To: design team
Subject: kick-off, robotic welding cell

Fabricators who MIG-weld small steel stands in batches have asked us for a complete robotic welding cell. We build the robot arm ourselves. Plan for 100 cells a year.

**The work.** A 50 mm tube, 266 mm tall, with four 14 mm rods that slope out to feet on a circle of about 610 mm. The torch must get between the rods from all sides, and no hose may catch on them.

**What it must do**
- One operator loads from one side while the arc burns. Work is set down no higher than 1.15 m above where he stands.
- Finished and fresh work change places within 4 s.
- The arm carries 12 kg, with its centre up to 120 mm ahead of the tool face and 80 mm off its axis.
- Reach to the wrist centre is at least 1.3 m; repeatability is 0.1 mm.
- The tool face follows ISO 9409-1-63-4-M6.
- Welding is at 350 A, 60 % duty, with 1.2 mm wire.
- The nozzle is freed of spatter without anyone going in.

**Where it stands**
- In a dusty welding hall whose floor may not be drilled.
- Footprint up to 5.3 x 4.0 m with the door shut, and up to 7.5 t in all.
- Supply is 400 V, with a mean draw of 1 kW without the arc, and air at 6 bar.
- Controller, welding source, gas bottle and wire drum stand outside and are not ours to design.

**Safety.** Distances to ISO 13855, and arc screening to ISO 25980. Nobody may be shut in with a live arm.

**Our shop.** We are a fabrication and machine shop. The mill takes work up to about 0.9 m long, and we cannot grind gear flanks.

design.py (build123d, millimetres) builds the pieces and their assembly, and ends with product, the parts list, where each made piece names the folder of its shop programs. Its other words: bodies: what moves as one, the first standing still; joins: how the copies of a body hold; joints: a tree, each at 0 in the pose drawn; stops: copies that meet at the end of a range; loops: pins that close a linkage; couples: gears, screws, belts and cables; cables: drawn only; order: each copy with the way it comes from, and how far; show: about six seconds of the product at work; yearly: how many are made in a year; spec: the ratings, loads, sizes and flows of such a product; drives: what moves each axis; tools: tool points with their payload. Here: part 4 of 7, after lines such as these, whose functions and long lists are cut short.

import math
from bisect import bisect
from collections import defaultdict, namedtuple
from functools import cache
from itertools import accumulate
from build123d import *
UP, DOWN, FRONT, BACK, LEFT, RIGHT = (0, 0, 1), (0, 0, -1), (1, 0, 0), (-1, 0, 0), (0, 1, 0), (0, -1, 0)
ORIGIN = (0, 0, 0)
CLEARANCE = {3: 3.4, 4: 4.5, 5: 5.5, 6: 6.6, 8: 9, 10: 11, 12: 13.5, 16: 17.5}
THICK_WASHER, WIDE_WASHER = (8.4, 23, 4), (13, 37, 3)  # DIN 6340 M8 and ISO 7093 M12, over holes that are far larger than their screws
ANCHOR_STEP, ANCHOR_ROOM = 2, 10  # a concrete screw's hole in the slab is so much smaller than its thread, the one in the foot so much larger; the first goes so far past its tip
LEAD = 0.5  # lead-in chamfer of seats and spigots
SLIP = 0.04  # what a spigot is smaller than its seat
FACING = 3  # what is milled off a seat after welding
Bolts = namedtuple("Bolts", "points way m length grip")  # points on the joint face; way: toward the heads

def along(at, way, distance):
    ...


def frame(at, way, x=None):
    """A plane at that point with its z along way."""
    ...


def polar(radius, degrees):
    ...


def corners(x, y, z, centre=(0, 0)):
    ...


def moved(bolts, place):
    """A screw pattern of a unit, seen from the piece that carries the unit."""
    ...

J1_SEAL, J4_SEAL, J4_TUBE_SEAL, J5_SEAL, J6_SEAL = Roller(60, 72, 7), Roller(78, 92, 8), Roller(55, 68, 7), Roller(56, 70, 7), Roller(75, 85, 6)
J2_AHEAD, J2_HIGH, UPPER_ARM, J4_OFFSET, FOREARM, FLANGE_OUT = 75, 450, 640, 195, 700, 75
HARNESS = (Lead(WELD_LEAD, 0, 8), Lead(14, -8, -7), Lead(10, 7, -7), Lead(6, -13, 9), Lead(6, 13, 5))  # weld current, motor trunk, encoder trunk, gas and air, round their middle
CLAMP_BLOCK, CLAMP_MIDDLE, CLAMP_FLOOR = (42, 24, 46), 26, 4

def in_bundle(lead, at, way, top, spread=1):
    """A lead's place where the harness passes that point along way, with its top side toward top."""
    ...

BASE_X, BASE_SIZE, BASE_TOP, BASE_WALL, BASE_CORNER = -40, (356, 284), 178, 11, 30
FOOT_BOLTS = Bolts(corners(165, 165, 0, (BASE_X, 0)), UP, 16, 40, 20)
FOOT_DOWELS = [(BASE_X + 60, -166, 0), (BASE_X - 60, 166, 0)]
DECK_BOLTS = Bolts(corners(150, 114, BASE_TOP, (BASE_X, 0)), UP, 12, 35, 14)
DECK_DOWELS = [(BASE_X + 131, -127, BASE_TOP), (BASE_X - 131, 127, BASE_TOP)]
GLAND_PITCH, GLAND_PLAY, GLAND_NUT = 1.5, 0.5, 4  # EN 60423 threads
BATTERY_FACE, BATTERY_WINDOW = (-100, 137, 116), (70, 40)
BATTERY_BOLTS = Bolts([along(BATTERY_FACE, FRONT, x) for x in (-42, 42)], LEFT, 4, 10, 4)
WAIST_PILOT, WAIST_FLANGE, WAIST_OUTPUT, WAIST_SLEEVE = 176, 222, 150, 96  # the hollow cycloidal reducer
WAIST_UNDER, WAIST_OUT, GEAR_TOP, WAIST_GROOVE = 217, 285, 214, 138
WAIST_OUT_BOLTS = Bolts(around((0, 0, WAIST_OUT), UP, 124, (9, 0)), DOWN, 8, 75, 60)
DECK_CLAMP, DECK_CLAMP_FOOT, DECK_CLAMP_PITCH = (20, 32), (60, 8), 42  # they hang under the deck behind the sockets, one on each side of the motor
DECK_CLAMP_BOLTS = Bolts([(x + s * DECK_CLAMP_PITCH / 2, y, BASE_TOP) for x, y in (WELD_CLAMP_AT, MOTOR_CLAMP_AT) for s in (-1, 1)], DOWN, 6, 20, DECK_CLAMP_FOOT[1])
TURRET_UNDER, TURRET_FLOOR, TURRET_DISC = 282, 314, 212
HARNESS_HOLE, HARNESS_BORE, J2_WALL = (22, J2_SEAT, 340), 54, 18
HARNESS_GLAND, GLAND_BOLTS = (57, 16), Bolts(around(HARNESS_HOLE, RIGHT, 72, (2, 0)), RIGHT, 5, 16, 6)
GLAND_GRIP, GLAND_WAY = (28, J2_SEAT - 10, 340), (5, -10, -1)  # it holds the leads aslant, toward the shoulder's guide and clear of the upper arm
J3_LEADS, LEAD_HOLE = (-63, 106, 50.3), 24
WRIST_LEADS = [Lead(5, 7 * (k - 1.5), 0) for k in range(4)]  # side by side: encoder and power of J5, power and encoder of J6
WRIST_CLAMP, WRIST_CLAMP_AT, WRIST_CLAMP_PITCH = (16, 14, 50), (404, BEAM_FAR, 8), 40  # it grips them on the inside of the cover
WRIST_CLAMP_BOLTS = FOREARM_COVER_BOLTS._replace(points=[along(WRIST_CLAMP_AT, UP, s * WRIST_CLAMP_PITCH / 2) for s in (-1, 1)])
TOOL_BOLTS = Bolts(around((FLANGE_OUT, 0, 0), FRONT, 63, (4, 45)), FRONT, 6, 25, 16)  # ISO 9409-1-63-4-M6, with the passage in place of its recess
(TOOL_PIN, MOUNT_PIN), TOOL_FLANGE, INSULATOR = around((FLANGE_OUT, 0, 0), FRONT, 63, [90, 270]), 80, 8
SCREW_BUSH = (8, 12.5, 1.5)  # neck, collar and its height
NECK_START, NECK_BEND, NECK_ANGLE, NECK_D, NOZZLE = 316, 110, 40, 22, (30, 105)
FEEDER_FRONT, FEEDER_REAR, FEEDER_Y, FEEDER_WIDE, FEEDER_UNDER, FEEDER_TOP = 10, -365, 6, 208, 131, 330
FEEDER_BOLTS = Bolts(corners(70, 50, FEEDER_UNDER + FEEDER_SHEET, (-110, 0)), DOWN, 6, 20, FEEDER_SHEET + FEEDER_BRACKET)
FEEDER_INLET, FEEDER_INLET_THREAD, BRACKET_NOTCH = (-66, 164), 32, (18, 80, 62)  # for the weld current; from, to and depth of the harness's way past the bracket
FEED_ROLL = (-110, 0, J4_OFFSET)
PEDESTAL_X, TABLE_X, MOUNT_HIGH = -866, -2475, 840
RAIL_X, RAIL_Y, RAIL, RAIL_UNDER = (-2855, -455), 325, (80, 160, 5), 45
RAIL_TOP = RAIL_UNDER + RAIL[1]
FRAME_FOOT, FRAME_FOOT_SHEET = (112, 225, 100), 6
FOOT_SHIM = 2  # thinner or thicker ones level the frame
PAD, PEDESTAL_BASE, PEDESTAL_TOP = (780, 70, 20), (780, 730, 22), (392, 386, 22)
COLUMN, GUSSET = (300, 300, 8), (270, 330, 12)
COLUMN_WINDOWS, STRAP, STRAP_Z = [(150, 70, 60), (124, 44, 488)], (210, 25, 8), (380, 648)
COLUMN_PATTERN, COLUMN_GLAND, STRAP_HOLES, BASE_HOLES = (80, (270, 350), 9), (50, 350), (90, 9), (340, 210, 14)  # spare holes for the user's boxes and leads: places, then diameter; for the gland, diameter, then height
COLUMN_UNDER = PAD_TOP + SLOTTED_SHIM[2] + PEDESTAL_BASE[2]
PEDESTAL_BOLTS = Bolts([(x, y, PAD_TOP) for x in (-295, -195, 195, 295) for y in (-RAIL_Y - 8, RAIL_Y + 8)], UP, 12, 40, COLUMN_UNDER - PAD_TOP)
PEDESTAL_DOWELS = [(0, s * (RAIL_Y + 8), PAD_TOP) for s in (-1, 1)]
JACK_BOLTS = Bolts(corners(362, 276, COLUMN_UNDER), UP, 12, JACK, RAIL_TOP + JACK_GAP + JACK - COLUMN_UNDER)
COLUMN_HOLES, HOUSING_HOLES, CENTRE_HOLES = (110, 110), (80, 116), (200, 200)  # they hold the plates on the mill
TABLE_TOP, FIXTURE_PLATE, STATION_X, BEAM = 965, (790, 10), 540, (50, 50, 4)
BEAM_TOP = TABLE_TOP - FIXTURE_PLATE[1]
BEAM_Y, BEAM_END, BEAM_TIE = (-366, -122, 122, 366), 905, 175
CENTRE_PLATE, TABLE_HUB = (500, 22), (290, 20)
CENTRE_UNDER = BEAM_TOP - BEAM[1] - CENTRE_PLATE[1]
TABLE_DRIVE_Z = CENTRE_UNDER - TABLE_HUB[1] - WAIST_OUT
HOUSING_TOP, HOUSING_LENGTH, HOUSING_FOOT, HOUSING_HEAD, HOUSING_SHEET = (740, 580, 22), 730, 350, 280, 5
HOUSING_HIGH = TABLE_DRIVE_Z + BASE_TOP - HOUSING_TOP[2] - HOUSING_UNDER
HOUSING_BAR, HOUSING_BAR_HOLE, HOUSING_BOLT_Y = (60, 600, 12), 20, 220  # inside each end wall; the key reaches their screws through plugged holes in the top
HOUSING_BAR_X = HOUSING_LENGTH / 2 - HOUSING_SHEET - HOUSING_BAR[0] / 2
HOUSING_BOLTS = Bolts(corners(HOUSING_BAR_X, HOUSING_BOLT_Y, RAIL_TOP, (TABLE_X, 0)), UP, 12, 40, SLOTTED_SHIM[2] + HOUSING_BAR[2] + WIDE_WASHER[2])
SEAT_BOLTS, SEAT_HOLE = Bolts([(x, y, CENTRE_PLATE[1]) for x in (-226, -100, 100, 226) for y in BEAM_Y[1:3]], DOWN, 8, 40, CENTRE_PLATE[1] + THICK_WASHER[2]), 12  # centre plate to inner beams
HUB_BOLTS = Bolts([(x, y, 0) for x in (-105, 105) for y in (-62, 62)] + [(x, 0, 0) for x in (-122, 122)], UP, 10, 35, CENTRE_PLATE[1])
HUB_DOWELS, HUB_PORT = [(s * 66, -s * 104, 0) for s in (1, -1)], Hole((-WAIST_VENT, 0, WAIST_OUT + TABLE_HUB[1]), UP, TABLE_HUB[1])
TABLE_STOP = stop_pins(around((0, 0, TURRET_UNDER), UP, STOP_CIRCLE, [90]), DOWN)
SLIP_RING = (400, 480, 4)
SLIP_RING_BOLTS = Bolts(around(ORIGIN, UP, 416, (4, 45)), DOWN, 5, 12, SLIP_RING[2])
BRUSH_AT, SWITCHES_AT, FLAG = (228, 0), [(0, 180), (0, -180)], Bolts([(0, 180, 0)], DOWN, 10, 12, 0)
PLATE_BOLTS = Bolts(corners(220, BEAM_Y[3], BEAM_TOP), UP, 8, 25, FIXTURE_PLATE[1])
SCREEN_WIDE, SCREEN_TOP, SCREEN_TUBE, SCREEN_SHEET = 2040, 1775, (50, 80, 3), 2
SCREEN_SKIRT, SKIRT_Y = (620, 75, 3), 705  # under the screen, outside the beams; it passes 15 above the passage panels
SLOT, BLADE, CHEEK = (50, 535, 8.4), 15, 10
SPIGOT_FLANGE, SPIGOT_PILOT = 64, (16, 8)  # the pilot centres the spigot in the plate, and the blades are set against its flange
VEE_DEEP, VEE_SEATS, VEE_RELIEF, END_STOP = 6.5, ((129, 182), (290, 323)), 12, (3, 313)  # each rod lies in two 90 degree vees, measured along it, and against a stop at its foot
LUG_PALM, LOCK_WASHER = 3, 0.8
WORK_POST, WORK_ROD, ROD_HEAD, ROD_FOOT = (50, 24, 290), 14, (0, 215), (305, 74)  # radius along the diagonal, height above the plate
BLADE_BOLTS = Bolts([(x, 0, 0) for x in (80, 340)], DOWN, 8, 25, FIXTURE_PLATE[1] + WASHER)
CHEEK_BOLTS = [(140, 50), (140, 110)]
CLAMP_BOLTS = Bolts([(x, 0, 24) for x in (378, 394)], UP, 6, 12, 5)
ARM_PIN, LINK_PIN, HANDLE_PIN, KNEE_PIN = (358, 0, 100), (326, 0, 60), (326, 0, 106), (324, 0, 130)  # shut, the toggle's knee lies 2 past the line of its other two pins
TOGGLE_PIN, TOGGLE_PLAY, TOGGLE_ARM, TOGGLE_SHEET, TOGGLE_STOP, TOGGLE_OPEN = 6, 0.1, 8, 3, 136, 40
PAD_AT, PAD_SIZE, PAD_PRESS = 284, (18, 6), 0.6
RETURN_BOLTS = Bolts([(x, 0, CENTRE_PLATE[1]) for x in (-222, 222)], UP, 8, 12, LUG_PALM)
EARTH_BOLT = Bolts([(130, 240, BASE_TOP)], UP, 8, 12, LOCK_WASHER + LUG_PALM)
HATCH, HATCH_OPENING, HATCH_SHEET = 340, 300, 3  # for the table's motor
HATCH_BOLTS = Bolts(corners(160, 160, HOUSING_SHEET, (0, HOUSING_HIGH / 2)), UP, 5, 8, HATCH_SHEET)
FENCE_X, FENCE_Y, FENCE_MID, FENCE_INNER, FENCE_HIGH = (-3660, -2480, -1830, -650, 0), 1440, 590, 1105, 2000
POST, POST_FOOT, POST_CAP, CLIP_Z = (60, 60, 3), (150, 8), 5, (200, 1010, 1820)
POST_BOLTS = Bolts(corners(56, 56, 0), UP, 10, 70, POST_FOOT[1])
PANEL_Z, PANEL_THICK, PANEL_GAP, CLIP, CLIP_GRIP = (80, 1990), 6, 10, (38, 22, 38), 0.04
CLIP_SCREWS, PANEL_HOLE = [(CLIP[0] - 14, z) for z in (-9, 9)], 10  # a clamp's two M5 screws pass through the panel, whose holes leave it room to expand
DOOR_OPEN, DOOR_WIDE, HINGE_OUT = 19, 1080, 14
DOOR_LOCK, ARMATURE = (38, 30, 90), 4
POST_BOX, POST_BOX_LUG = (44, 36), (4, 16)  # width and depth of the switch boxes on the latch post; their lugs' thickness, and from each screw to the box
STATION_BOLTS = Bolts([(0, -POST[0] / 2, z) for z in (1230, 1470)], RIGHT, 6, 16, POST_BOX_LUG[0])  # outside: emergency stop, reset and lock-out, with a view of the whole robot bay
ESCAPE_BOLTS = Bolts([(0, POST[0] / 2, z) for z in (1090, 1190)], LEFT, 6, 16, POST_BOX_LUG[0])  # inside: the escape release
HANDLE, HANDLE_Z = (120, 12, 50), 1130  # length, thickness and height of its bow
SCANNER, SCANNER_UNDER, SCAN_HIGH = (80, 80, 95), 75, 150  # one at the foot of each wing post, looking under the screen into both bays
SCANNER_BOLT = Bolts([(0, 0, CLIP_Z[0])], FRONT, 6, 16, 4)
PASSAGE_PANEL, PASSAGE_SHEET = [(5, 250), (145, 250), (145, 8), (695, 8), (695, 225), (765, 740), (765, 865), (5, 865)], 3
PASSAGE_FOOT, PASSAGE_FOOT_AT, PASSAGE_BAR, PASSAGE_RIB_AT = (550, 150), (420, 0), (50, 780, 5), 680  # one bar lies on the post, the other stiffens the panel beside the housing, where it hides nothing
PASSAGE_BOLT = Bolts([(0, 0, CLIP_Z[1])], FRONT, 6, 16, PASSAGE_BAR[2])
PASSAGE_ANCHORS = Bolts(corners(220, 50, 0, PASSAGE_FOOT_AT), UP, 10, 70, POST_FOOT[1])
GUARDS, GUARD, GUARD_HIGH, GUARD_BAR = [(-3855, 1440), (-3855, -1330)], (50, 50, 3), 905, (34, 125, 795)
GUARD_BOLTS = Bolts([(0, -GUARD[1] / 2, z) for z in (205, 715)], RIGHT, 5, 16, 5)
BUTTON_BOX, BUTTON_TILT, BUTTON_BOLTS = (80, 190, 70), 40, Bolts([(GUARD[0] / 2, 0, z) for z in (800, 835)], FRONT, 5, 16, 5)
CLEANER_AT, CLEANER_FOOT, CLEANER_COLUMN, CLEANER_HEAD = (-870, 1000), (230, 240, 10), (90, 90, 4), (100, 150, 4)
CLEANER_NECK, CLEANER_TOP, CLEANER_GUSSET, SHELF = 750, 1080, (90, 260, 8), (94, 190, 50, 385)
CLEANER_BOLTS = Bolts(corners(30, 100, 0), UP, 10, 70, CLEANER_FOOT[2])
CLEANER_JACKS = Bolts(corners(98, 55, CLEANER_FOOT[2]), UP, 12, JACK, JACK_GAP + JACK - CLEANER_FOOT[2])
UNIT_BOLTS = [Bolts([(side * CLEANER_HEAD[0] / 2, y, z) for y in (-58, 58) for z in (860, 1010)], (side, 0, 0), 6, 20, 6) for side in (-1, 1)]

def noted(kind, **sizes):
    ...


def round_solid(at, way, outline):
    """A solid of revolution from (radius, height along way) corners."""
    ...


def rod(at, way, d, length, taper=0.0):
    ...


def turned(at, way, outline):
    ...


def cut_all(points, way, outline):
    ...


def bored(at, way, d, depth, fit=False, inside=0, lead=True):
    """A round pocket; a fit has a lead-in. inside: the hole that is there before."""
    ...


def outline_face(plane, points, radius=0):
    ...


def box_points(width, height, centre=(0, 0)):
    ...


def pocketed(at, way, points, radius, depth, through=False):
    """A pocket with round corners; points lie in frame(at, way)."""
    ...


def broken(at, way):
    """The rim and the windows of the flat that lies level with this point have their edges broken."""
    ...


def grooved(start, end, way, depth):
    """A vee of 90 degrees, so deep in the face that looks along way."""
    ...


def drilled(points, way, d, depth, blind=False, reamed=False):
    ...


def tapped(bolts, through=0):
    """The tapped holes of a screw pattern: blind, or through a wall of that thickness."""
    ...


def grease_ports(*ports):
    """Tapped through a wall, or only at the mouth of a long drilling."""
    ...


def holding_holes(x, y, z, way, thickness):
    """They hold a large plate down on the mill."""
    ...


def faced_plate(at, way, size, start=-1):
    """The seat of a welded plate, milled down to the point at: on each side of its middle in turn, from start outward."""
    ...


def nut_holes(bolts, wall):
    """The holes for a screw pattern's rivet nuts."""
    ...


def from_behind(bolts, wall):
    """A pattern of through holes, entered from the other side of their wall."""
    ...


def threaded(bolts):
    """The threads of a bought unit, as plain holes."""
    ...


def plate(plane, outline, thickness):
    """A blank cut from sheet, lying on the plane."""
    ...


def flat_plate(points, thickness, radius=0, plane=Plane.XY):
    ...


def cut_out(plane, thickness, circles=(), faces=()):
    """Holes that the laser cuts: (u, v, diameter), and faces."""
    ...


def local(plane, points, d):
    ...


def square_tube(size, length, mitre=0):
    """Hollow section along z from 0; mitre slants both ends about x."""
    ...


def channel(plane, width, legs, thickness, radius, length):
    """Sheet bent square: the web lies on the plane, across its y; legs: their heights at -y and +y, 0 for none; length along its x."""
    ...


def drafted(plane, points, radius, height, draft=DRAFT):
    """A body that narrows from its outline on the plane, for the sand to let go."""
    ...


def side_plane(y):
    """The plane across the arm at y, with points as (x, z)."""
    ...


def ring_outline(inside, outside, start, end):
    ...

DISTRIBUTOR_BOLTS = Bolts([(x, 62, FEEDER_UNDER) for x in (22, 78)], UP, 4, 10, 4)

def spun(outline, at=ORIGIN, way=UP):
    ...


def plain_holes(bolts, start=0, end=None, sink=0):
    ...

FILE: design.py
@cache
def make_bush(d, bore, length, grip=SLIP / 2):
    """A flanged bush that is pushed down into a hole of d."""
    r, tight = d / 2 + grip, min(12, length - 2)
    return spun([(bore / 2, -length), (r - LEAD, -length), (r - LEAD, -tight - 1), (r, -tight), (r, 0), (r + 2, 0), (r + 2, 2), (bore / 2 + 1, 2), (bore / 2, 1)])  # its ribs are drawn as a plain seat


@cache
def make_locknut(d):
    with BuildPart() as part:
        with BuildSketch():
            RegularPolygon(d / 2 + 2, 6, major_radius=False, rotation=30)
            Circle(d / 2, mode=Mode.SUBTRACT)
        extrude(amount=GLAND_NUT)
    return part.part


@cache
def make_battery_box():
    with BuildPart() as part:
        plane = frame(BATTERY_FACE, LEFT)
        extrude(outline_face(plane, box_points(98, 52), 8), BATTERY_BOLTS.grip, dir=LEFT)
        add(drafted(plane, box_points(70, 46), 6, 14, 0.2))
        extrude(outline_face(plane, box_points(BATTERY_WINDOW[0] - 2, BATTERY_WINDOW[1] - 2), 6), 66, dir=RIGHT)
        plain_holes(BATTERY_BOLTS)
    return part.part


@cache
def make_cable_clamp(leads=HARNESS, width=CLAMP_BLOCK[0]):
    """Its halves are drawn shut; the lower one is screwed on before the leads are laid in."""
    _, length, high = CLAMP_BLOCK
    with BuildPart() as part:
        extrude(outline_face(frame((0, length / 2, 0), RIGHT), box_points(width, high, (0, high / 2)), 9), length, dir=RIGHT)
        for d, u, v in leads:
            cut_all([(u, -length / 2, CLAMP_MIDDLE + v)], LEFT, ring_outline(0, d, 0, length))
        plain_holes(Bolts([ORIGIN], UP, 6, 0, CLAMP_FLOOR), sink=high)
    return part.part


@cache
def make_deck_clamp(leads):
    """It hangs from z = BASE_TOP and grips a stack of leads that run along x; its halves are drawn shut."""
    (length, width), (foot, thick) = DECK_CLAMP, DECK_CLAMP_FOOT
    with BuildPart() as part:
        block((-length / 2, length / 2), (-width / 2, width / 2), (min(z - d for d, _, z in leads), BASE_TOP), 3)
        block((-foot / 2, foot / 2), (-width / 2, width / 2), (BASE_TOP - thick, BASE_TOP), 6)
        for d, y, z in leads:
            cut_all([(-length / 2, y, z)], FRONT, ring_outline(0, d, 0, length))
        plain_holes(DECK_CLAMP_BOLTS._replace(points=[(s * DECK_CLAMP_PITCH / 2, 0, BASE_TOP) for s in (-1, 1)]))
    return part.part


def in_wrist_clamp(lead, side):
    """Where a lead meets the clamp's rear (-1) or front (1) face."""
    length, deep, _ = WRIST_CLAMP
    return in_bundle(lead, along(along(WRIST_CLAMP_AT, LEFT, deep / 2), FRONT, side * length / 2), FRONT, RIGHT)


@cache
def make_wrist_lead_clamp():
    """Its halves are drawn shut."""
    (length, deep, high), (x, y, z) = WRIST_CLAMP, WRIST_CLAMP_AT
    with BuildPart() as part:
        block((x - length / 2, x + length / 2), (y, y + deep), (z - high / 2, z + high / 2), 2)
        for lead in WRIST_LEADS:
            cut_all([in_wrist_clamp(lead, -1)], FRONT, ring_outline(0, lead.d, 0, length))
        threaded(WRIST_CLAMP_BOLTS)
    return part.part


@cache
def make_harness_gland():
    """It shuts the turret's wall and grips the five leads that leave there; its halves are drawn shut."""
    d, high = HARNESS_GLAND
    with BuildPart() as part:
        add(rod(HARNESS_HOLE, RIGHT, d, high))
        extrude(outline_face(frame(HARNESS_HOLE, RIGHT), box_points(d + 30, 18), 6), GLAND_BOLTS.grip, dir=RIGHT)
        for lead in HARNESS:
            cut_all([in_bundle(lead, GLAND_GRIP, GLAND_WAY, UP)], GLAND_WAY, ring_outline(0, lead.d, -2 * high, 2 * high))
        plain_holes(GLAND_BOLTS)
    return part.part


@cache
def make_distributor():
    with BuildPart() as part:
        extrude(outline_face(Plane.XY.offset(FEEDER_UNDER), box_points(68, 30, (50, 62)), 4), DISTRIBUTOR_BOLTS.grip)
        extrude(outline_face(Plane.XY.offset(FEEDER_UNDER), box_points(44, 34, (50, 62)), 4), 96)
        plain_holes(DISTRIBUTOR_BOLTS)
    return part.part


@cache
def make_wire_drive():
    x, _, z = FEED_ROLL
    floor = FEEDER_BOLTS.points[0][2]
    with BuildPart() as part:
        extrude(outline_face(Plane.XY.offset(floor), box_points(160, 120, (x, 0)), 8), 12)
        extrude(outline_face(side_plane(28), box_points(150, 116, (x, floor + 60)), 8), 18, dir=RIGHT)
        add(rod((x, 28, z - 14), LEFT, 66, 74))  # gear motor with encoder
        add(rod((x, 10, z + 20.6), RIGHT, 40, 16))  # pressure roll
        for start, length in ((x - 76, 50), (x + 26, 50)):  # wire guides, the front one with the torch socket and gas valve
            extrude(outline_face(frame((start, 0, z), FRONT), box_points(34, 36, (-4, 0)), 5), length, dir=FRONT)
        add(rod((x + 76, 0, z), FRONT, 32, FEEDER_FRONT + 8 - x - 76))
        extrude(outline_face(frame((x + 40, 0, 0), FRONT), [(-20, z), (FEEDER_INLET[0] - 12, FEEDER_INLET[1] + 12), (FEEDER_INLET[0] - 12, FEEDER_INLET[1] - 12), (-20, z - 18)], 2), 10, dir=FRONT)  # the current bar
        cut_all([(x, 10, z - 20.6)], LEFT, ring_outline(0, 14.06, 0, 50))
        cut_all([(x - 76, 0, z)], FRONT, ring_outline(0, 2, 0, 52))
        cut_all([(x + 24, 0, z)], FRONT, ring_outline(0, 2, 0, FEEDER_FRONT - x))
        threaded(FEEDER_BOLTS)
    return part.part


@cache
def make_feed_roll():
    x, _, z = FEED_ROLL
    return spun([(0, -6), (20, -6), (20, -0.7), (19.4, 0), (20, 0.7), (20, 6), (7, 6), (7, 59), (0, 59)], (x, 0, z - 20.6), LEFT)


# the torch, from the wrist centre
MOUNT = (FLANGE_OUT + INSULATOR, 180)
NECK_END = (NECK_START + polar(NECK_BEND, 90 - NECK_ANGLE)[0], 0, polar(NECK_BEND, 90 - NECK_ANGLE)[1] - NECK_BEND)
NECK_WAY = (polar(1, NECK_ANGLE)[0], 0, -polar(1, NECK_ANGLE)[1])
TORCH_THREAD = Bolts([(MOUNT[1], 0, 0)], FRONT, 16, 16, 0)


@cache
def make_torch_mount():
    rear, front = MOUNT
    with BuildPart() as part:
        add(round_solid(ORIGIN, FRONT, [(15, rear), (TOOL_FLANGE / 2, rear), (TOOL_FLANGE / 2, rear + 8), (35, rear + 9), (35, front - 3), (32, front), (0, front), (0, rear + 40), (15, rear + 40)]))
        extrude(outline_face(frame((rear + 2, 0, 0), FRONT), box_points(30, 28, (0, -46)), 6), 16, dir=FRONT)  # the blow-out valve
        neck, collar_, seat = SCREW_BUSH[0] / 2, SCREW_BUSH[1] / 2 + 0.25, TOOL_BOLTS.grip - SCREW_BUSH[2]
        cut_all(TOOL_BOLTS.points, FRONT, [(0, 0), (neck, 0), (neck, seat), (collar_, seat), (collar_, front), (0, front)])
        add(rod(along(MOUNT_PIN, FRONT, INSULATOR), BACK, 6, 5))
        threaded(TORCH_THREAD)
    return part.part


@cache
def make_screw_bush():
    """It keeps a screw of the torch mount off the welding current; the screw's head bears on z = 0."""
    (neck, collar_, high), length = SCREW_BUSH, TOOL_BOLTS.grip - INSULATOR - 0.2
    return spun([(3.15, -length), (neck / 2 - 0.05, -length), (neck / 2 - 0.05, -high), (collar_ / 2, -high), (collar_ / 2, 0), (3.15, 0)])


@cache
def make_torch_air_pipe():
    return spun([(0, MOUNT[0] + 18), (6, MOUNT[0] + 18), (6, 165), (8, 165), (8, 183), (0, 183)], (0, 0, -50), FRONT)


@cache
def make_torch_body():
    x = MOUNT[1]
    return spun([(0, x - 16), (8, x - 16), (8, x), (33, x), (33, x + 14), (29, x + 16), (29, x + 30), (32, x + 32), (32, x + 42), (24, x + 50), (24, x + 84), (19, x + 88), (19, x + 100), (0, x + 100)], way=FRONT)


@cache
def make_torch_nut():
    x = MOUNT[1]
    return spun([(24, x + 56), (30, x + 56), (32, x + 58), (32, x + 80), (30, x + 82), (24, x + 82)], way=FRONT)


@cache
def make_swan_neck():
    start = MOUNT[1] + 100
    with BuildPart() as part:
        with BuildLine():
            Line((start, 0, 0), (NECK_START, 0, 0))
            TangentArc((NECK_START, 0, 0), NECK_END, tangent=FRONT)
            Line(NECK_END, along(NECK_END, NECK_WAY, NOZZLE[0] + 22))
        with BuildSketch(frame((start, 0, 0), FRONT)):
            Circle(NECK_D / 2)
            Circle(2.5, mode=Mode.SUBTRACT)
        sweep()
    return part.part


NOZZLE_PLANE = Plane(origin=NECK_END, z_dir=NECK_WAY, x_dir=LEFT)


@cache
def make_gas_nozzle():
    a, b = NOZZLE
    return spun([(NECK_D / 2, a), (15, a), (15, a + 8), (12.5, a + 10), (12.5, b - 26), (9.5, b), (8, b), (NECK_D / 2, b - 26)])


@cache
def make_contact_tip():
    a, b = NOZZLE[0] + 22, NOZZLE[1]
    return spun([(0.7, a), (7, a), (7, a + 18), (4, a + 24), (4, b - 6), (2.5, b), (0.7, b)])


# ======================================================================== floor frame, pedestal and table housing


def tube(size, length, mitre=0):
    with BuildPart() as part:
        square_tube(size, length, mitre)
    return part.part


def blank(points, thickness, radius=0, circles=()):
    with BuildPart() as part:
        flat_plate(points, thickness, radius)
        if circles:
            cut_out(Plane.XY, thickness, circles)
    return part.part


def lifted(bolts, z):
    return moved(bolts, Pos(0, 0, z))


@cache
def make_frame_rail():
    return tube(RAIL, RAIL_X[1] - RAIL_X[0])


@cache
def make_frame_cross():
    return tube(RAIL, 2 * RAIL_Y - RAIL[0])


CROSS_BOLTS = HOUSING_BOLTS._replace(way=RIGHT, points=[(0, -RAIL[1] / 2, RAIL_Y - RAIL[0] / 2 + s * HOUSING_BOLT_Y) for s in (-1, 1)])


@cache
def make_housing_cross():
    with BuildPart() as part:
        square_tube(RAIL, 2 * RAIL_Y - RAIL[0])
        nut_holes(CROSS_BOLTS, RAIL[2])
    return part.part


@cache
def make_rail_end():
    return blank(box_points(RAIL[0] - 4, RAIL[1] - 4), 5, 8)


FRAME_ANCHOR = Bolts([(FRAME_FOOT[1] - 40, 0, 0)], UP, 12, 80, FRAME_FOOT_SHEET + FOOT_SHIM)


@cache
def make_frame_foot():
    (width, length, high), under, sole = FRAME_FOOT, RAIL[0] - 5, Plane.XY.offset(FOOT_SHIM)
    with BuildPart() as part:
        channel(sole, width, (high - FOOT_SHIM, high - FOOT_SHIM), FRAME_FOOT_SHEET, 8, length)
        side = side_plane(width / 2)
        cut_out(side, width, faces=[outline_face(side, [(0, RAIL_UNDER), (under, RAIL_UNDER), (under, high), (0, high)]), outline_face(side, [(under + 36, high), (length, 36), (length, high)])])
        cut_out(sole, FRAME_FOOT_SHEET, local(sole, FRAME_ANCHOR.points, FRAME_ANCHOR.m + ANCHOR_STEP))
    return part.part


@cache
def make_foot_shim():
    width, length, _ = FRAME_FOOT
    return blank(box_points(length, width - 24, (length / 2, 0)), FOOT_SHIM, 4, local(Plane.XY, FRAME_ANCHOR.points, 18))


@cache
def make_pedestal_pad():
    top = Pos(0, -RAIL_Y, -RAIL_TOP)
    with BuildPart() as part:
        flat_plate(box_points(*PAD[:2]), PAD[2], 4)
        tapped(moved(PEDESTAL_BOLTS._replace(points=[p for p in PEDESTAL_BOLTS.points if p[1] > 0]), top), through=PAD[2])
        drilled([tuple((top * Pos(*PEDESTAL_DOWELS[1])).position)], UP, 8, 14, blind=True, reamed=True)
    return part.part


@cache
def make_pedestal_base():
    x, y, thick, cut, plane = PEDESTAL_BASE[0] / 2, PEDESTAL_BASE[1] / 2, PEDESTAL_BASE[2], 30, Plane.XY.offset(-FACING)
    with BuildPart() as part:
        flat_plate([(i * u, j * v) for i, j, flip in ((1, 1, 1), (-1, 1, -1), (-1, -1, 1), (1, -1, -1)) for u, v in ((x, y - cut), (x - cut, y))[::flip]], thick + FACING, 6, plane)
        cut_out(plane, thick + FACING, [(0, 0, 200)])
        holding_holes(*COLUMN_HOLES, 0, DOWN, thick)
        faced_plate(ORIGIN, DOWN, PEDESTAL_BASE, RAIL_Y - RAIL[0] / 2)
        drilled([(x, y, 0) for x, y, _ in PEDESTAL_BOLTS.points], DOWN, CLEARANCE[PEDESTAL_BOLTS.m], thick)
        drilled([(x, y, 0) for x, y, _ in PEDESTAL_DOWELS], DOWN, 8, thick, reamed=True)
        drilled(corners(*BASE_HOLES[:2], -FACING), DOWN, BASE_HOLES[2], thick + FACING)
        tapped(from_behind(lifted(JACK_BOLTS, thick - COLUMN_UNDER), thick + FACING), through=thick + FACING)
    return part.part


@cache
def make_pedestal_column():
    with BuildPart() as part:
        square_tube(COLUMN, MOUNT_HIGH - PEDESTAL_TOP[2] - COLUMN_UNDER)
        for width, high, z in COLUMN_WINDOWS:
            pocketed((0, -COLUMN[1] / 2, z), RIGHT, box_points(width, high), 10, COLUMN[2] + 1, through=True)
        (x, heights, d), (gland, z) = COLUMN_PATTERN, COLUMN_GLAND
        drilled([(s * x, -COLUMN[1] / 2, high) for s in (-1, 1) for high in heights], RIGHT, d, COLUMN[2])
        bored((-COLUMN[0] / 2, 0, z), BACK, gland, COLUMN[2] + 1)
    return part.part


@cache
def make_pedestal_strap():
    return blank(box_points(*STRAP[:2]), STRAP[2], 4, [(s * STRAP_HOLES[0], 0, STRAP_HOLES[1]) for s in (-1, 1)])


@cache
def make_pedestal_gusset():
    length, high, thick = GUSSET
    return blank([(0, 0), (length, 0), (length, 40), (20, high), (0, high)], thick, 3, [(length - 55, 42, 32)])


@cache
def make_pedestal_top():
    thick = PEDESTAL_TOP[2]
    with BuildPart() as part:
        flat_plate(box_points(*PEDESTAL_TOP[:2]), thick + FACING, 26)
        cut_out(Plane.XY, thick + FACING, [(0, 0, 200)])
        holding_holes(*COLUMN_HOLES, thick, UP, thick)
        broken(ORIGIN, DOWN)
        faced_plate((0, 0, thick), UP, PEDESTAL_TOP)
        broken((0, 0, thick), UP)
        tapped(moved(FOOT_BOLTS, Pos(-BASE_X, 0, thick)), through=thick)
        drilled([(x - BASE_X, y, thick) for x, y, _ in FOOT_DOWELS], UP, 8, 14, blind=True, reamed=True)
    return part.part


HOUSING_LEAN = math.degrees(math.atan2(HOUSING_FOOT - HOUSING_HEAD, HOUSING_HIGH))
HOUSING_LIFT = polar(HOUSING_SHEET, HOUSING_LEAN)[1]


@cache
def make_housing_side():
    slant = (HOUSING_HIGH - HOUSING_LIFT) / polar(1, HOUSING_LEAN)[0]
    return blank(box_points(HOUSING_LENGTH, slant, (0, slant / 2)), HOUSING_SHEET)


HOUSING_OUTLINE = [(s * (half - HOUSING_SHEET), z) for s, half, z in ((-1, HOUSING_FOOT, 0), (1, HOUSING_FOOT, 0), (1, HOUSING_HEAD, HOUSING_HIGH), (-1, HOUSING_HEAD, HOUSING_HIGH))]


@cache
def make_housing_end():
    return blank(HOUSING_OUTLINE, HOUSING_SHEET)


@cache
def make_housing_back():
    with BuildPart() as part:
        flat_plate(HOUSING_OUTLINE, HOUSING_SHEET)
        cut_out(Plane.XY, HOUSING_SHEET, faces=[outline_face(Plane.XY, box_points(HATCH_OPENING, HATCH_OPENING, (0, HOUSING_HIGH / 2)), 20)])
        tapped(HATCH_BOLTS, through=HOUSING_SHEET)
    return part.part


@cache
def make_housing_bar():
    return blank(box_points(*HOUSING_BAR[:2]), HOUSING_BAR[2], 4, [(0, s * HOUSING_BOLT_Y, HOUSING_BAR_HOLE) for s in (-1, 1)])


@cache
def make_housing_hatch():
    return blank(box_points(HATCH, HATCH, (0, HOUSING_HIGH / 2)), HATCH_SHEET, 10, local(Plane.XY, HATCH_BOLTS.points, CLEARANCE[HATCH_BOLTS.m]))

BRUSH_BOLTS = Bolts([(BRUSH_AT[0], y, BASE_TOP) for y in (-32, 32)], UP, 6, 20, 8)
SWITCH_BOLTS = Bolts([(x, 0, 0) for x in (-24, 24)], UP, 6, 20, 8)
HOUSING_LEADS = [(BRUSH_AT[0] + 70, 0, 0), (0, 240, 0), (0, -240, 0)]
KEY_HOLES = corners(HOUSING_BAR_X, HOUSING_BOLT_Y, BASE_TOP)


@cache
def make_housing_top():
    """In the table drive's frame."""
    plane, thick = Plane.XY.offset(BASE_TOP - HOUSING_TOP[2]), HOUSING_TOP[2]
    with BuildPart() as part:
        flat_plate(box_points(*HOUSING_TOP[:2]), thick + FACING, 10, plane)
        cut_out(plane, thick + FACING, faces=[outline_face(plane, box_points(270, 190, (-65, 0)), 20)])
        holding_holes(*HOUSING_HOLES, BASE_TOP, UP, thick)
        faced_plate((0, 0, BASE_TOP), UP, HOUSING_TOP)
        drilled([(x, y, BASE_TOP) for x, y, _ in HOUSING_LEADS + KEY_HOLES], UP, LEAD_HOLE, thick)
        tapped(DECK_BOLTS, through=thick)
        drilled(DECK_DOWELS, UP, 8, 14, blind=True, reamed=True)
        tapped(EARTH_BOLT, through=thick)
        tapped(BRUSH_BOLTS._replace(points=BRUSH_BOLTS.points + [p for at in SWITCHES_AT for p in moved(SWITCH_BOLTS, Pos(*at, BASE_TOP)).points]), through=thick)
    return part.part


# ======================================================================== the turning table


@cache
def make_table_hub():
    r, top, seat = TABLE_HUB[0] / 2, WAIST_OUT + TABLE_HUB[1], WAIST_OUTPUT / 2
    with BuildPart() as part:
        turned(ORIGIN, UP, [(seat + LEAD, TURRET_UNDER), (r, TURRET_UNDER), (r, top), (J1_SEAL.outside / 2 + LEAD, top), (J1_SEAL.outside / 2, top - LEAD), (J1_SEAL.outside / 2, WAIST_OUT), (seat, WAIST_OUT), (seat, TURRET_UNDER + LEAD)])
        tapped(WAIST_OUT_BOLTS, through=TABLE_HUB[1])
        tapped(TABLE_STOP, through=top - TURRET_UNDER)
        tapped(lifted(HUB_BOLTS, top))
        drilled([(x, y, top) for x, y, _ in HUB_DOWELS], UP, 8, 14, blind=True, reamed=True)
        grease_ports(HUB_PORT)
    return part.part


@cache
def make_centre_plate():
    (size, thick), plane = CENTRE_PLATE, Plane.XY.offset(-FACING)
    with BuildPart() as part:
        flat_plate(box_points(size, size), thick + FACING, 60, plane)
        cut_out(plane, thick + FACING, [(0, 0, 60)])
        holding_holes(*CENTRE_HOLES, 0, DOWN, thick)
        faced_plate(ORIGIN, DOWN, (size, size))
        drilled(HUB_BOLTS.points, DOWN, CLEARANCE[HUB_BOLTS.m], thick)
        drilled(HUB_DOWELS, DOWN, 8, thick, reamed=True)
        drilled([(x, y, 0) for x, y, _ in SEAT_BOLTS.points], DOWN, SEAT_HOLE, thick)
        drilled([(*HUB_PORT.at[:2], 0)], DOWN, 20, thick)
        tapped(SLIP_RING_BOLTS)
        tapped(FLAG)
        tapped(from_behind(RETURN_BOLTS, thick), through=thick)
    return part.part


@cache
def make_return_ring():
    inside, outside, thick = SLIP_RING
    plane = Plane.XY.offset(-thick)
    with BuildPart() as part:
        plate(plane, plane * Face(Wire.make_circle(outside / 2)), thick)
        cut_out(plane, thick, [(0, 0, inside)] + local(plane, SLIP_RING_BOLTS.points, CLEARANCE[5]))
    return part.part


BEAM_LENGTH = 2 * BEAM_END - BEAM[0]
INNER_BEAM_BOLTS = SEAT_BOLTS._replace(way=RIGHT, points=[(0, -BEAM[1] / 2, BEAM_LENGTH / 2 + x) for x, y, _ in SEAT_BOLTS.points if y > 0])


@cache
def make_inner_beam():
    with BuildPart() as part:
        square_tube(BEAM, BEAM_LENGTH)
        nut_holes(INNER_BEAM_BOLTS, BEAM[2])
    return part.part


BEAM_BOLTS = PLATE_BOLTS._replace(way=LEFT, points=[(0, BEAM[1] / 2, BEAM_LENGTH / 2 + s * STATION_X + x) for s in (-1, 1) for x, y, _ in PLATE_BOLTS.points if y > 0])


@cache
def make_outer_beam():
    with BuildPart() as part:
        square_tube(BEAM, BEAM_LENGTH)
        nut_holes(BEAM_BOLTS, BEAM[2])
    return part.part


@cache
def make_beam_end():
    return tube(BEAM, 2 * BEAM_Y[3] + BEAM[0])


@cache
def make_beam_tie():
    return tube(BEAM, BEAM_Y[1] - BEAM_Y[0] - BEAM[0])


@cache
def make_screen_rail():
    return tube(SCREEN_TUBE, SCREEN_WIDE - SCREEN_TUBE[1], 45)


@cache
def make_screen_stile():
    return tube(SCREEN_TUBE, SCREEN_TOP - BEAM_TOP - SCREEN_TUBE[1], 45)


@cache
def make_screen():
    return blank(box_points(SCREEN_WIDE - 2 * SCREEN_TUBE[1], SCREEN_TOP - BEAM_TOP - 2 * SCREEN_TUBE[1]), SCREEN_SHEET)


@cache
def make_screen_skirt():
    return blank(box_points(*SCREEN_SKIRT[:2]), SCREEN_SKIRT[2])


@cache
def make_fixture_plate():
    (size, thick), (start, end, width) = FIXTURE_PLATE, SLOT
    with BuildPart() as part:
        flat_plate(box_points(size, size), thick, 3)
        slots = [Rot(0, 0, 45 + 90 * k) * outline_face(Plane.XY, box_points(end - start, width, ((start + end) / 2, 0)), width / 2 - 0.5) for k in range(4)]
        cut_out(Plane.XY, thick, faces=slots)
        drilled([(0, 0, thick)], UP, SPIGOT_PILOT[0], thick, reamed=True)
        tops = [(x, y, thick) for x, y, _ in PLATE_BOLTS.points]
        noted("countersunk", points=tops, way=UP, d=CLEARANCE[8], sink=18, depth=thick)
        cut_all(tops, UP, [(0, 0), (9, 0), (CLEARANCE[8] / 2, CLEARANCE[8] / 2 - 9), (CLEARANCE[8] / 2, -thick), (0, -thick)])
        broken((0, 0, thick), UP)
        broken(ORIGIN, DOWN)
    return part.part


ROD_SLOPE = math.degrees(math.atan2(ROD_HEAD[1] - ROD_FOOT[1], ROD_FOOT[0] - ROD_HEAD[0]))


def rod_skin(x, side):
    """The height of the workpiece's leg at x: its top (1) or underside (-1)."""
    run, rise = polar(1, ROD_SLOPE)
    return ROD_HEAD[1] - x * rise / run + side * WORK_ROD / 2 / run


def on_rod(length, over):
    """The point (x, z) so far down the workpiece's leg, and so far over its axis."""
    run, rise = polar(1, ROD_SLOPE)
    return length * run + over * rise, ROD_HEAD[1] - length * rise + over * run


ROD_END, ROD_UP = ROD_FOOT[0] / polar(1, ROD_SLOPE)[0], (polar(1, ROD_SLOPE)[1], 0, polar(1, ROD_SLOPE)[0])


def cheek_bolts(side):
    return Bolts([(x, side * BLADE / 2, z) for x, z in CHEEK_BOLTS], (0, side, 0), 6, 16, CHEEK)


@cache
def make_fixture_blade():
    plane, rail, inner = side_plane(BLADE / 2), CLAMP_BOLTS.points[0][2], SPIGOT_FLANGE / 2
    (upper, lower), (nose, back), edge = VEE_SEATS, END_STOP, VEE_DEEP - WORK_ROD / math.sqrt(2)
    stop = [(back, rail), (back, ROD_FOOT[1]), on_rod(ROD_END, nose), on_rod(ROD_END, -VEE_RELIEF), on_rod(lower[1], -VEE_RELIEF)]
    seats = [on_rod(lower[1], edge), on_rod(lower[0], edge), (246, rail), (172, rail), on_rod(upper[1], edge), on_rod(upper[0], edge), (108, rail)]
    with BuildPart() as part:
        flat_plate([(inner, 0), (402, 0), (402, rail), *stop, *seats, (inner, rail)], BLADE, 3, plane)
        grooved(*[(x, 0, z) for x, z in (on_rod(upper[0] - 10, edge), on_rod(lower[1] + 2, edge))], ROD_UP, VEE_DEEP)
        tapped(BLADE_BOLTS)
        tapped(CLAMP_BOLTS)
        tapped(cheek_bolts(-1), through=BLADE)
    return part.part


@cache
def make_fixture_cheek():
    return blank([(110, 30), (170, 30), (170, 150), (152, 182), (110, 182)], CHEEK, 6, [(x, z, 7.5) for x, z in CHEEK_BOLTS] + [(140, 80, 26)])


SPIGOT_BOLT = Bolts([(0, 0, -SPIGOT_PILOT[1])], DOWN, 8, 25, FIXTURE_PLATE[1] - SPIGOT_PILOT[1] + THICK_WASHER[2] + LUG_PALM)


@cache
def make_fixture_spigot():
    pin, seat, flange, pilot, under = WORK_POST[0] / 2 - 3.2, WORK_POST[1], SPIGOT_FLANGE / 2, (SPIGOT_PILOT[0] - SLIP) / 2, -SPIGOT_PILOT[1]
    with BuildPart() as part:
        turned(ORIGIN, UP, [(0, under), (pilot - LEAD, under), (pilot, under + LEAD), (pilot, 0), (flange, 0), (flange, seat), (pin, seat), (pin, seat + 18), (pin - 3, seat + 24), (0, seat + 24)])
        tapped(SPIGOT_BOLT)
    return part.part


@cache
def make_workpiece():
    d, under, top = WORK_POST
    run, rise = polar(1, ROD_SLOPE)
    with BuildPart() as part:
        add(rod((0, 0, under), UP, d, top - under))
        add([Rot(0, 0, 45 + 90 * k) * (Plane((0, 0, ROD_HEAD[1]), LEFT, (run, 0, -rise)) * Pos(0, 0, 18) * Solid.make_cylinder(WORK_ROD / 2, ROD_END - 18)) for k in range(4)])
        add(rod((0, 0, under), UP, d - 6, top - under - 3), mode=Mode.SUBTRACT)
    return part.part


def toggle_plates(layer, outline, radius):
    """A pair of plates: beside the arm (0), or outside those (1)."""
    inner = TOGGLE_ARM / 2 + TOGGLE_PLAY + layer * (TOGGLE_SHEET + TOGGLE_PLAY)
    for y in (inner + TOGGLE_SHEET, -inner):
        extrude(outline_face(side_plane(y), outline, radius), TOGGLE_SHEET, dir=RIGHT)


def toggle_pin(at, layer):
    half = TOGGLE_ARM / 2 + (layer + 1) * (TOGGLE_SHEET + TOGGLE_PLAY)
    add(rod(along(at, RIGHT, half), LEFT, TOGGLE_PIN - SLIP, 2 * half))


def toggle_eyes(*points):
    cut_all(points, LEFT, ring_outline(0, TOGGLE_PIN, -12, 12))


@cache
def make_toggle_clamp_base():
    rail, (x, _, z), (u, _, v) = CLAMP_BOLTS.points[0][2], ARM_PIN, LINK_PIN
    with BuildPart() as part:
        extrude(outline_face(Plane.XY.offset(rail), box_points(84, 36, (359, 0)), 4), CLAMP_BOLTS.grip)
        toggle_plates(0, [(u - 9, rail), (x + 9, rail), (x + 9, z + 9), (x - 8, z + 9), (x - 14, v + 14), (u - 9, v + 9)], 4)
        toggle_pin(ARM_PIN, 0)
        toggle_pin(LINK_PIN, 1)
        plain_holes(CLAMP_BOLTS)
    return part.part


PAD_PLANE = Plane((PAD_AT, 0, rod_skin(PAD_AT, 1)), LEFT, ROD_UP).offset(-PAD_PRESS)


@cache
def make_toggle_clamp_arm():
    """With the set spindle, and the nose on which the handle stops."""
    (x, _, z), (u, _, v), (d, high) = ARM_PIN, HANDLE_PIN, PAD_SIZE
    with BuildPart() as part:
        outline = [(x + 8, z - 8), (x + 8, z + 6), (u - 10, v + 10), (306, 124), (305, TOGGLE_STOP), (295, TOGGLE_STOP), (292, 128), (282, 128), (280, 114), (u - 8, v - 7)]
        extrude(outline_face(side_plane(TOGGLE_ARM / 2), outline, 2), TOGGLE_ARM, dir=RIGHT)
        add(PAD_PLANE * round_solid(ORIGIN, UP, [(0, high), (d / 2, high), (d / 2, high + 2), (3, high + 4), (3, 28), (0, 28)]))
        toggle_eyes(ARM_PIN, HANDLE_PIN)
    return part.part


@cache
def make_toggle_clamp_pad():
    with BuildPart() as part:
        add(PAD_PLANE * rod(ORIGIN, UP, *PAD_SIZE))
    return part.part


@cache
def make_toggle_clamp_link():
    (u, _, v), (x, _, z) = LINK_PIN, KNEE_PIN
    with BuildPart() as part:
        toggle_plates(1, [(u - 7, v - 7), (u + 7, v - 7), (x + 7, z + 7), (x - 7, z + 7)], 6)
        toggle_pin(KNEE_PIN, 1)
        toggle_eyes(LINK_PIN)
    return part.part


@cache
def make_toggle_clamp_handle():
    (u, _, v), (x, _, z), half = HANDLE_PIN, KNEE_PIN, TOGGLE_ARM / 2 + TOGGLE_PLAY + TOGGLE_SHEET
    with BuildPart() as part:
        toggle_plates(0, [(u - 7, v - 7), (u + 7, v - 7), (x + 7, z + 5), (x - 10, 150), (290, 150), (290, TOGGLE_STOP), (x - 8, z + 2)], 4)
        extrude(outline_face(side_plane(half), [(308, TOGGLE_STOP), (308, 150), (250, 158), (250, 146), (290, TOGGLE_STOP)], 3), 2 * half, dir=RIGHT)
        toggle_pin(HANDLE_PIN, 0)
        toggle_eyes(KNEE_PIN)
    return part.part


@cache
def make_brush_holder():
    x, top = BRUSH_AT[0], CENTRE_UNDER - TABLE_DRIVE_Z - SLIP_RING[2]
    with BuildPart() as part:
        extrude(outline_face(Plane.XY.offset(BASE_TOP), box_points(44, 84, (x, 0)), 6), BRUSH_BOLTS.grip)
        extrude(outline_face(Plane.XY.offset(BASE_TOP), box_points(34, 48, (x, 0)), 4), top - BASE_TOP - 12)
        extrude(outline_face(Plane.XY.offset(top - 12), box_points(24, 40, (x, 0)), 2), 12)  # the carbon
        plain_holes(BRUSH_BOLTS)
    return part.part


@cache
def make_position_switch():
    with BuildPart() as part:
        extrude(outline_face(Plane.XY, box_points(64, 30), 5), SWITCH_BOLTS.grip)
        add(round_solid(ORIGIN, UP, [(0, 0), (14, 0), (14, 66), (9, 66), (9, CENTRE_UNDER - TABLE_DRIVE_Z - BASE_TOP - 14), (0, CENTRE_UNDER - TABLE_DRIVE_Z - BASE_TOP - 14)]))
        plain_holes(SWITCH_BOLTS)
    return part.part


@cache
def make_tube_cap(size):
    with BuildPart() as part:
        extrude(outline_face(Plane.XY, box_points(*size[:2]), 2 * size[2]), POST_CAP)
        extrude(outline_face(Plane.XY, box_points(size[0] - 2 * size[2], size[1] - 2 * size[2]), size[2]), 12, dir=DOWN)  # its ribs are drawn as a plain plug
    return part.part


# ======================================================================== fence and light guard

CLIP_STUD = Bolts([ORIGIN], FRONT, 6, 14, 0)
CLIP_BOLTS = [CLIP_STUD._replace(way=way, points=[along((0, 0, z), way, POST[0] / 2) for z in CLIP_Z]) for way in (FRONT, BACK, LEFT)]
LATCH_BOLTS = CLIP_BOLTS + [STATION_BOLTS, ESCAPE_BOLTS]


def post(patterns):
    with BuildPart() as part:
        square_tube(POST, FENCE_HIGH - POST_FOOT[1] - POST_CAP)
        for bolts in patterns:
            nut_holes(lifted(bolts, -POST_FOOT[1]), POST[2])
    return part.part


@cache
def make_fence_post():
    return post(CLIP_BOLTS)


@cache
def make_latch_post():
    return post(LATCH_BOLTS)


@cache
def make_post_foot():
    return blank(box_points(POST_FOOT[0], POST_FOOT[0]), POST_FOOT[1], 6, [(0, 0, 30)] + local(Plane.XY, POST_BOLTS.points, POST_BOLTS.m + ANCHOR_STEP))


def panel(pitch):
    span, middle = pitch - POST[0], sum(PANEL_Z) / 2
    with BuildPart() as part:
        flat_plate(box_points(span - 2 * PANEL_GAP, PANEL_Z[1] - PANEL_Z[0]), PANEL_THICK, 6)
        drilled([(s * (span / 2 - x), high + z - middle, PANEL_THICK) for s in (-1, 1) for high in CLIP_Z for x, z in CLIP_SCREWS], UP, PANEL_HOLE, PANEL_THICK)
    return part.part


@cache
def make_wide_panel():
    return panel(FENCE_X[1] - FENCE_X[0])


@cache
def make_narrow_panel():
    return panel(FENCE_X[2] - FENCE_X[1])


@cache
def make_rear_panel():
    return panel(FENCE_Y - FENCE_MID)


@cache
def make_wing_panel():
    return panel(FENCE_Y - FENCE_INNER)


@cache
def make_door():
    return blank(box_points(DOOR_WIDE, PANEL_Z[1] - PANEL_Z[0]), PANEL_THICK, 6)


def jaws(start, length, high):
    """The two cheeks that grip a panel, from start along x."""
    extrude(outline_face(side_plane(CLIP[1] / 2), box_points(length, high, (start + length / 2, 0)), 5), CLIP[1], dir=RIGHT)


def screw_heads(points, way, d=7, high=2):
    """The heads of a bought unit's own screws."""
    add([round_solid(p, way, [(0, -1), (d / 2, -1), (d / 2, high / 2), (d / 2 - 1, high), (d / 5, high), (d / 5, high / 2), (0, high / 2)]) for p in points])


def panel_slot(start):  # the cheeks are drawn shut, and their screws only by the heads
    with Locations((start, 0, 0)):
        Box(80, PANEL_THICK - CLIP_GRIP, 80, align=(Align.MIN, Align.CENTER, Align.CENTER), mode=Mode.SUBTRACT)


@cache
def make_panel_clamp():
    with BuildPart() as part:
        jaws(0, CLIP[0], CLIP[2])
        for way in (LEFT, RIGHT):
            screw_heads([along((x, 0, z), way, CLIP[1] / 2) for x, z in CLIP_SCREWS], way, 10)
        panel_slot(PANEL_GAP - 1)
        add(rod(ORIGIN, BACK, CLIP_STUD.m, CLIP_STUD.length))
    return part.part


@cache
def make_hinge_knuckle():
    with BuildPart() as part:
        add(round_solid((HINGE_OUT, 0, 0), UP, [(0, -36), (10, -36), (10, -23), (5, -23), (5, 23), (10, 23), (10, 27), (0, 27)]))
        with Locations((0, 0, -36)):
            Box(HINGE_OUT, 20, 13, align=(Align.MIN, Align.CENTER, Align.MIN))
            Box(3, 20, 50, align=(Align.MIN, Align.CENTER, Align.MIN))
        add(rod(ORIGIN, BACK, CLIP_STUD.m, CLIP_STUD.length))
    return part.part


@cache
def make_hinge_leaf():
    """From the door's axis."""
    with BuildPart() as part:
        jaws(11, CLIP[0], CLIP[2])
        add(rod((0, 0, -23), UP, 20, 45.8))
        with Locations((8, 0, 0)):
            Box(12, 12, 34)
        panel_slot(HINGE_OUT + 2)
        cut_all([ORIGIN], UP, ring_outline(0, 10.1, -30, 30))
    return part.part


@cache
def make_door_switch():
    length, deep, high = DOOR_LOCK
    with BuildPart() as part:
        Box(5, 24, high, align=(Align.MIN, Align.CENTER, Align.CENTER))
        with Locations((0, -PANEL_THICK / 2 - ARMATURE, 0)):
            Box(length, deep, high, align=(Align.MIN, Align.MAX, Align.CENTER))
        add(rod(ORIGIN, BACK, CLIP_STUD.m, CLIP_STUD.length))
    return part.part


@cache
def make_door_magnet():
    """The lock's armature, clamped on the door's edge, which lies at the origin."""
    with BuildPart() as part:
        block((-2.5, 28), (-PANEL_THICK / 2 - ARMATURE, PANEL_THICK / 2 + ARMATURE), (-38, 38), 2)
        panel_slot(0)
    return part.part


@cache
def make_door_handle():
    """It is clamped on the door's edge like the armatures; its bow stands outside."""
    (length, thick, high), cheek = HANDLE, PANEL_THICK / 2 + ARMATURE
    plane, half = frame((50, 0, 0), FRONT), length / 2
    with BuildPart() as part:
        block((-2.5, 56 + thick), (-cheek, cheek), (-half - thick, half + thick), 2)
        extrude(outline_face(plane, [(0, -half), (high, -half), (high, half), (0, half)], thick + 2), thick, dir=FRONT)
        extrude(outline_face(plane, [(cheek, thick - half), (high - thick, thick - half), (high - thick, half - thick), (cheek, half - thick)], 2), thick, dir=FRONT, mode=Mode.SUBTRACT)
        block((0, 80), (CLIP_GRIP / 2 - PANEL_THICK / 2, PANEL_THICK / 2 - CLIP_GRIP / 2), (-length, length), 0, Mode.SUBTRACT)
    return part.part


def span(bolts):
    return math.dist(*bolts.points)


@cache
def make_post_box(pitch):
    """A switch box that lies on z = 0, along y, between two screws so far apart."""
    (width, deep), (thick, free) = POST_BOX, POST_BOX_LUG
    with BuildPart() as part:
        extrude(outline_face(Plane.XY, box_points(width - 16, pitch + 20), 8), thick)
        extrude(outline_face(Plane.XY, box_points(width, pitch - 2 * free), 5), deep)
        plain_holes(Bolts([(0, s * pitch / 2, 0) for s in (-1, 1)], UP, 6, 0, thick))
    return part.part


@cache
def make_lockout_knob():
    """Turned off, it takes up to three padlocks."""
    with BuildPart() as part:
        add(rod(ORIGIN, UP, 42, 10))
        extrude(outline_face(frame((-4, 0, 0), FRONT), box_points(38, 24, (0, 18)), 4), 8, dir=FRONT)
        cut_all([(-4, y, 21) for y in (-12, 0, 12)], FRONT, ring_outline(0, 8, 0, 8))
    return part.part


SCANNER_AXIS = (SCANNER_BOLT.grip + SCANNER[0] / 2, 0, SCAN_HIGH - 20)


@cache
def make_scanner():
    """With its bracket, whose saddle sits over the post's face at x = 0."""
    (deep, width, _), sheet, saddle, top = SCANNER, SCANNER_BOLT.grip, POST[0] / 2 + 0.2, CLIP_Z[0] + 15
    with BuildPart() as part:
        block((0, sheet), (-saddle - sheet, saddle + sheet), (SCANNER_UNDER, top), 1)
        for s in (-1, 1):
            block((-20, sheet - 1), sorted((s * saddle, s * (saddle + sheet))), (SCAN_HIGH, top), 1)
        block((sheet - 1, sheet + deep), (-width / 2, width / 2), (SCANNER_UNDER, SCANNER_AXIS[2]), 10)
        plain_holes(SCANNER_BOLT)
    return part.part


@cache
def make_scanner_window():
    r, high = SCANNER[1] / 2 - 2, SCANNER_UNDER + SCANNER[2] - SCANNER_AXIS[2]
    return spun([(0, 0), (r - 8, 0), (r, high - 6), (r, high - 2), (r - 2, high), (0, high)], SCANNER_AXIS)


@cache
def make_passage_panel():
    return blank(PASSAGE_PANEL, PASSAGE_SHEET)


@cache
def make_passage_bar():
    width, high, thick = PASSAGE_BAR
    return blank(box_points(width, high), thick, 4, [(0, high / 2 - 20, CLEARANCE[PASSAGE_BOLT.m])])


@cache
def make_passage_foot():
    return blank(box_points(*PASSAGE_FOOT, PASSAGE_FOOT_AT), POST_FOOT[1], 6, local(Plane.XY, PASSAGE_ANCHORS.points, PASSAGE_ANCHORS.m + ANCHOR_STEP))


@cache
def make_guard_column():
    with BuildPart() as part:
        square_tube(GUARD, GUARD_HIGH - POST_FOOT[1] - POST_CAP)
        for bolts in (GUARD_BOLTS, BUTTON_BOLTS):
            nut_holes(lifted(bolts, -POST_FOOT[1]), GUARD[2])
    return part.part


BAR_X = GUARD[0] / 2 + 6 + GUARD_BAR[0] / 2


@cache
def make_light_bar():
    width, under, top = GUARD_BAR
    with BuildPart() as part:
        extrude(outline_face(Plane.XY.offset(under), box_points(width, width, (BAR_X, -GUARD[1] / 2 + width / 2)), 6), top - under)
        with Locations((BAR_X, -GUARD[1] / 2, (under + top) / 2)):
            Box(14, 3, top - under - 190, mode=Mode.SUBTRACT)  # the window
    return part.part


@cache
def make_bar_bracket():
    with BuildPart() as part:
        face, width = -GUARD[1] / 2, GUARD_BAR[0]
        block((-16, BAR_X), (face - GUARD_BOLTS.grip, face), (-18, 18), 1)
        block((BAR_X - width / 2 - 4, BAR_X + width / 2 + 4), (face - GUARD_BOLTS.grip, face + width + 4), (-18, 18), 8)
        extrude(outline_face(Plane.XY.offset(-18), box_points(width, width, (BAR_X, face + width / 2)), 6), 36, mode=Mode.SUBTRACT)
        plain_holes(GUARD_BOLTS._replace(points=[(0, -GUARD[1] / 2, 0)]))
    return part.part


BUTTON_PLANE = Plane((GUARD[0] / 2 - 4, 48, GUARD_HIGH + 26), (polar(1, BUTTON_TILT)[0], 0, -polar(1, BUTTON_TILT)[1]), (polar(1, BUTTON_TILT)[1], 0, polar(1, BUTTON_TILT)[0]))


@cache
def make_button_box():
    width, length, high = BUTTON_BOX
    with BuildPart() as part:
        extrude(outline_face(BUTTON_PLANE, box_points(width, length), 8), high / 2, dir=BUTTON_PLANE.z_dir)
        add(BUTTON_PLANE * rod((0, length / 2, high / 4), LEFT, 28, 26))  # the cable gland
        with Locations((GUARD[0] / 2, 0, 785)):
            Box(BUTTON_BOLTS.grip, 40, 148, align=(Align.MIN, Align.CENTER, Align.MIN))
        plain_holes(BUTTON_BOLTS)
    return part.part


@cache
def make_button_lid():
    width, length, high = BUTTON_BOX
    with BuildPart() as part:
        add(drafted(Plane.XY, box_points(width, length), 8, high / 2, 0.06))
    return part.part


@cache
def make_button():
    return spun([(0, 0), (15, 0), (15, 8), (12, 9), (12, 13), (0, 14)])


@cache
def make_stop_button():
    return spun([(0, 0), (14, 0), (14, 18), (21, 19), (21, 28), (16, 33), (0, 35)])


# ======================================================================== the torch cleaner and its stand


@cache
def make_cleaner_foot():
    with BuildPart() as part:
        flat_plate(box_points(*CLEANER_FOOT[:2]), CLEANER_FOOT[2], 8)
        cut_out(Plane.XY, CLEANER_FOOT[2], [(0, 0, 40)] + local(Plane.XY, CLEANER_BOLTS.points, CLEANER_BOLTS.m + ANCHOR_STEP))
        tapped(CLEANER_JACKS, through=CLEANER_FOOT[2])
    return part.part


@cache
def make_cleaner_column():
    return tube(CLEANER_COLUMN, CLEANER_NECK - CLEANER_FOOT[2])


@cache
def make_cleaner_gusset():
    length, high, thick = CLEANER_GUSSET
    with BuildPart() as part:
        flat_plate([(0, 0), (length, 0), (length, 20), (10, high), (0, high)], thick, 2)
        cut_out(Plane.XY, thick, faces=[outline_face(Plane.XY, [(14, 50), (length - 26, 50), (14, high - 60)], 4)])
    return part.part


@cache
def make_cleaner_plate():
    return blank(box_points(*CLEANER_HEAD[:2]), CLEANER_FOOT[2], 8)


HEAD_UNDER = CLEANER_NECK + CLEANER_FOOT[2]


@cache
def make_cleaner_head():
    with BuildPart() as part:
        square_tube(CLEANER_HEAD, CLEANER_TOP - HEAD_UNDER)
        for bolts in UNIT_BOLTS:
            nut_holes(lifted(bolts, -HEAD_UNDER), CLEANER_HEAD[2])
    return part.part


@cache
def make_bottle_shelf():
    width, length, high, _ = SHELF
    with BuildPart() as part:
        channel(Plane((0, -length / 2, 0), LEFT, UP), width, (high, high), 3, 3, length)
    return part.part


def block(x, y, z, radius=4, mode=Mode.ADD):
    """A bought unit's housing between these (from, to) pairs."""
    extrude(outline_face(Plane.XY.offset(z[0]), [(x[0], y[0]), (x[1], y[0]), (x[1], y[1]), (x[0], y[1])], radius), z[1] - z[0], dir=UP, mode=mode)


@cache
def make_sprayer_bracket():
    with BuildPart() as part:
        block((-56, -50), (-68, 68), (845, 1055), 2)
        block((-120, -55), (-46, 46), (845, 1050))
        block((-128, -70), (-36, 36), (760, 846))  # the valve block
        plain_holes(UNIT_BOLTS[0])
    return part.part


@cache
def make_sprayer():
    with BuildPart() as part:
        block((-238, -120), (-50, 50), (855, 1040), 8)
        add(round_solid((-180, 0, 1040), UP, [(0, 0), (48, 0), (48, 10), (40, 14), (40, 26), (34, 30), (0, 30)]))
        screw_heads([(x, -50, z) for x in (-220, -138) for z in (915, 1000)], RIGHT)
        screw_heads(corners(48, 40, 1040, (-180, 0)), UP)
    return part.part


@cache
def make_sprayer_collar():
    return spun([(9, 0), (25, 0), (25, 4), (22, 7), (9, 7)], (-180, 0, 1070))
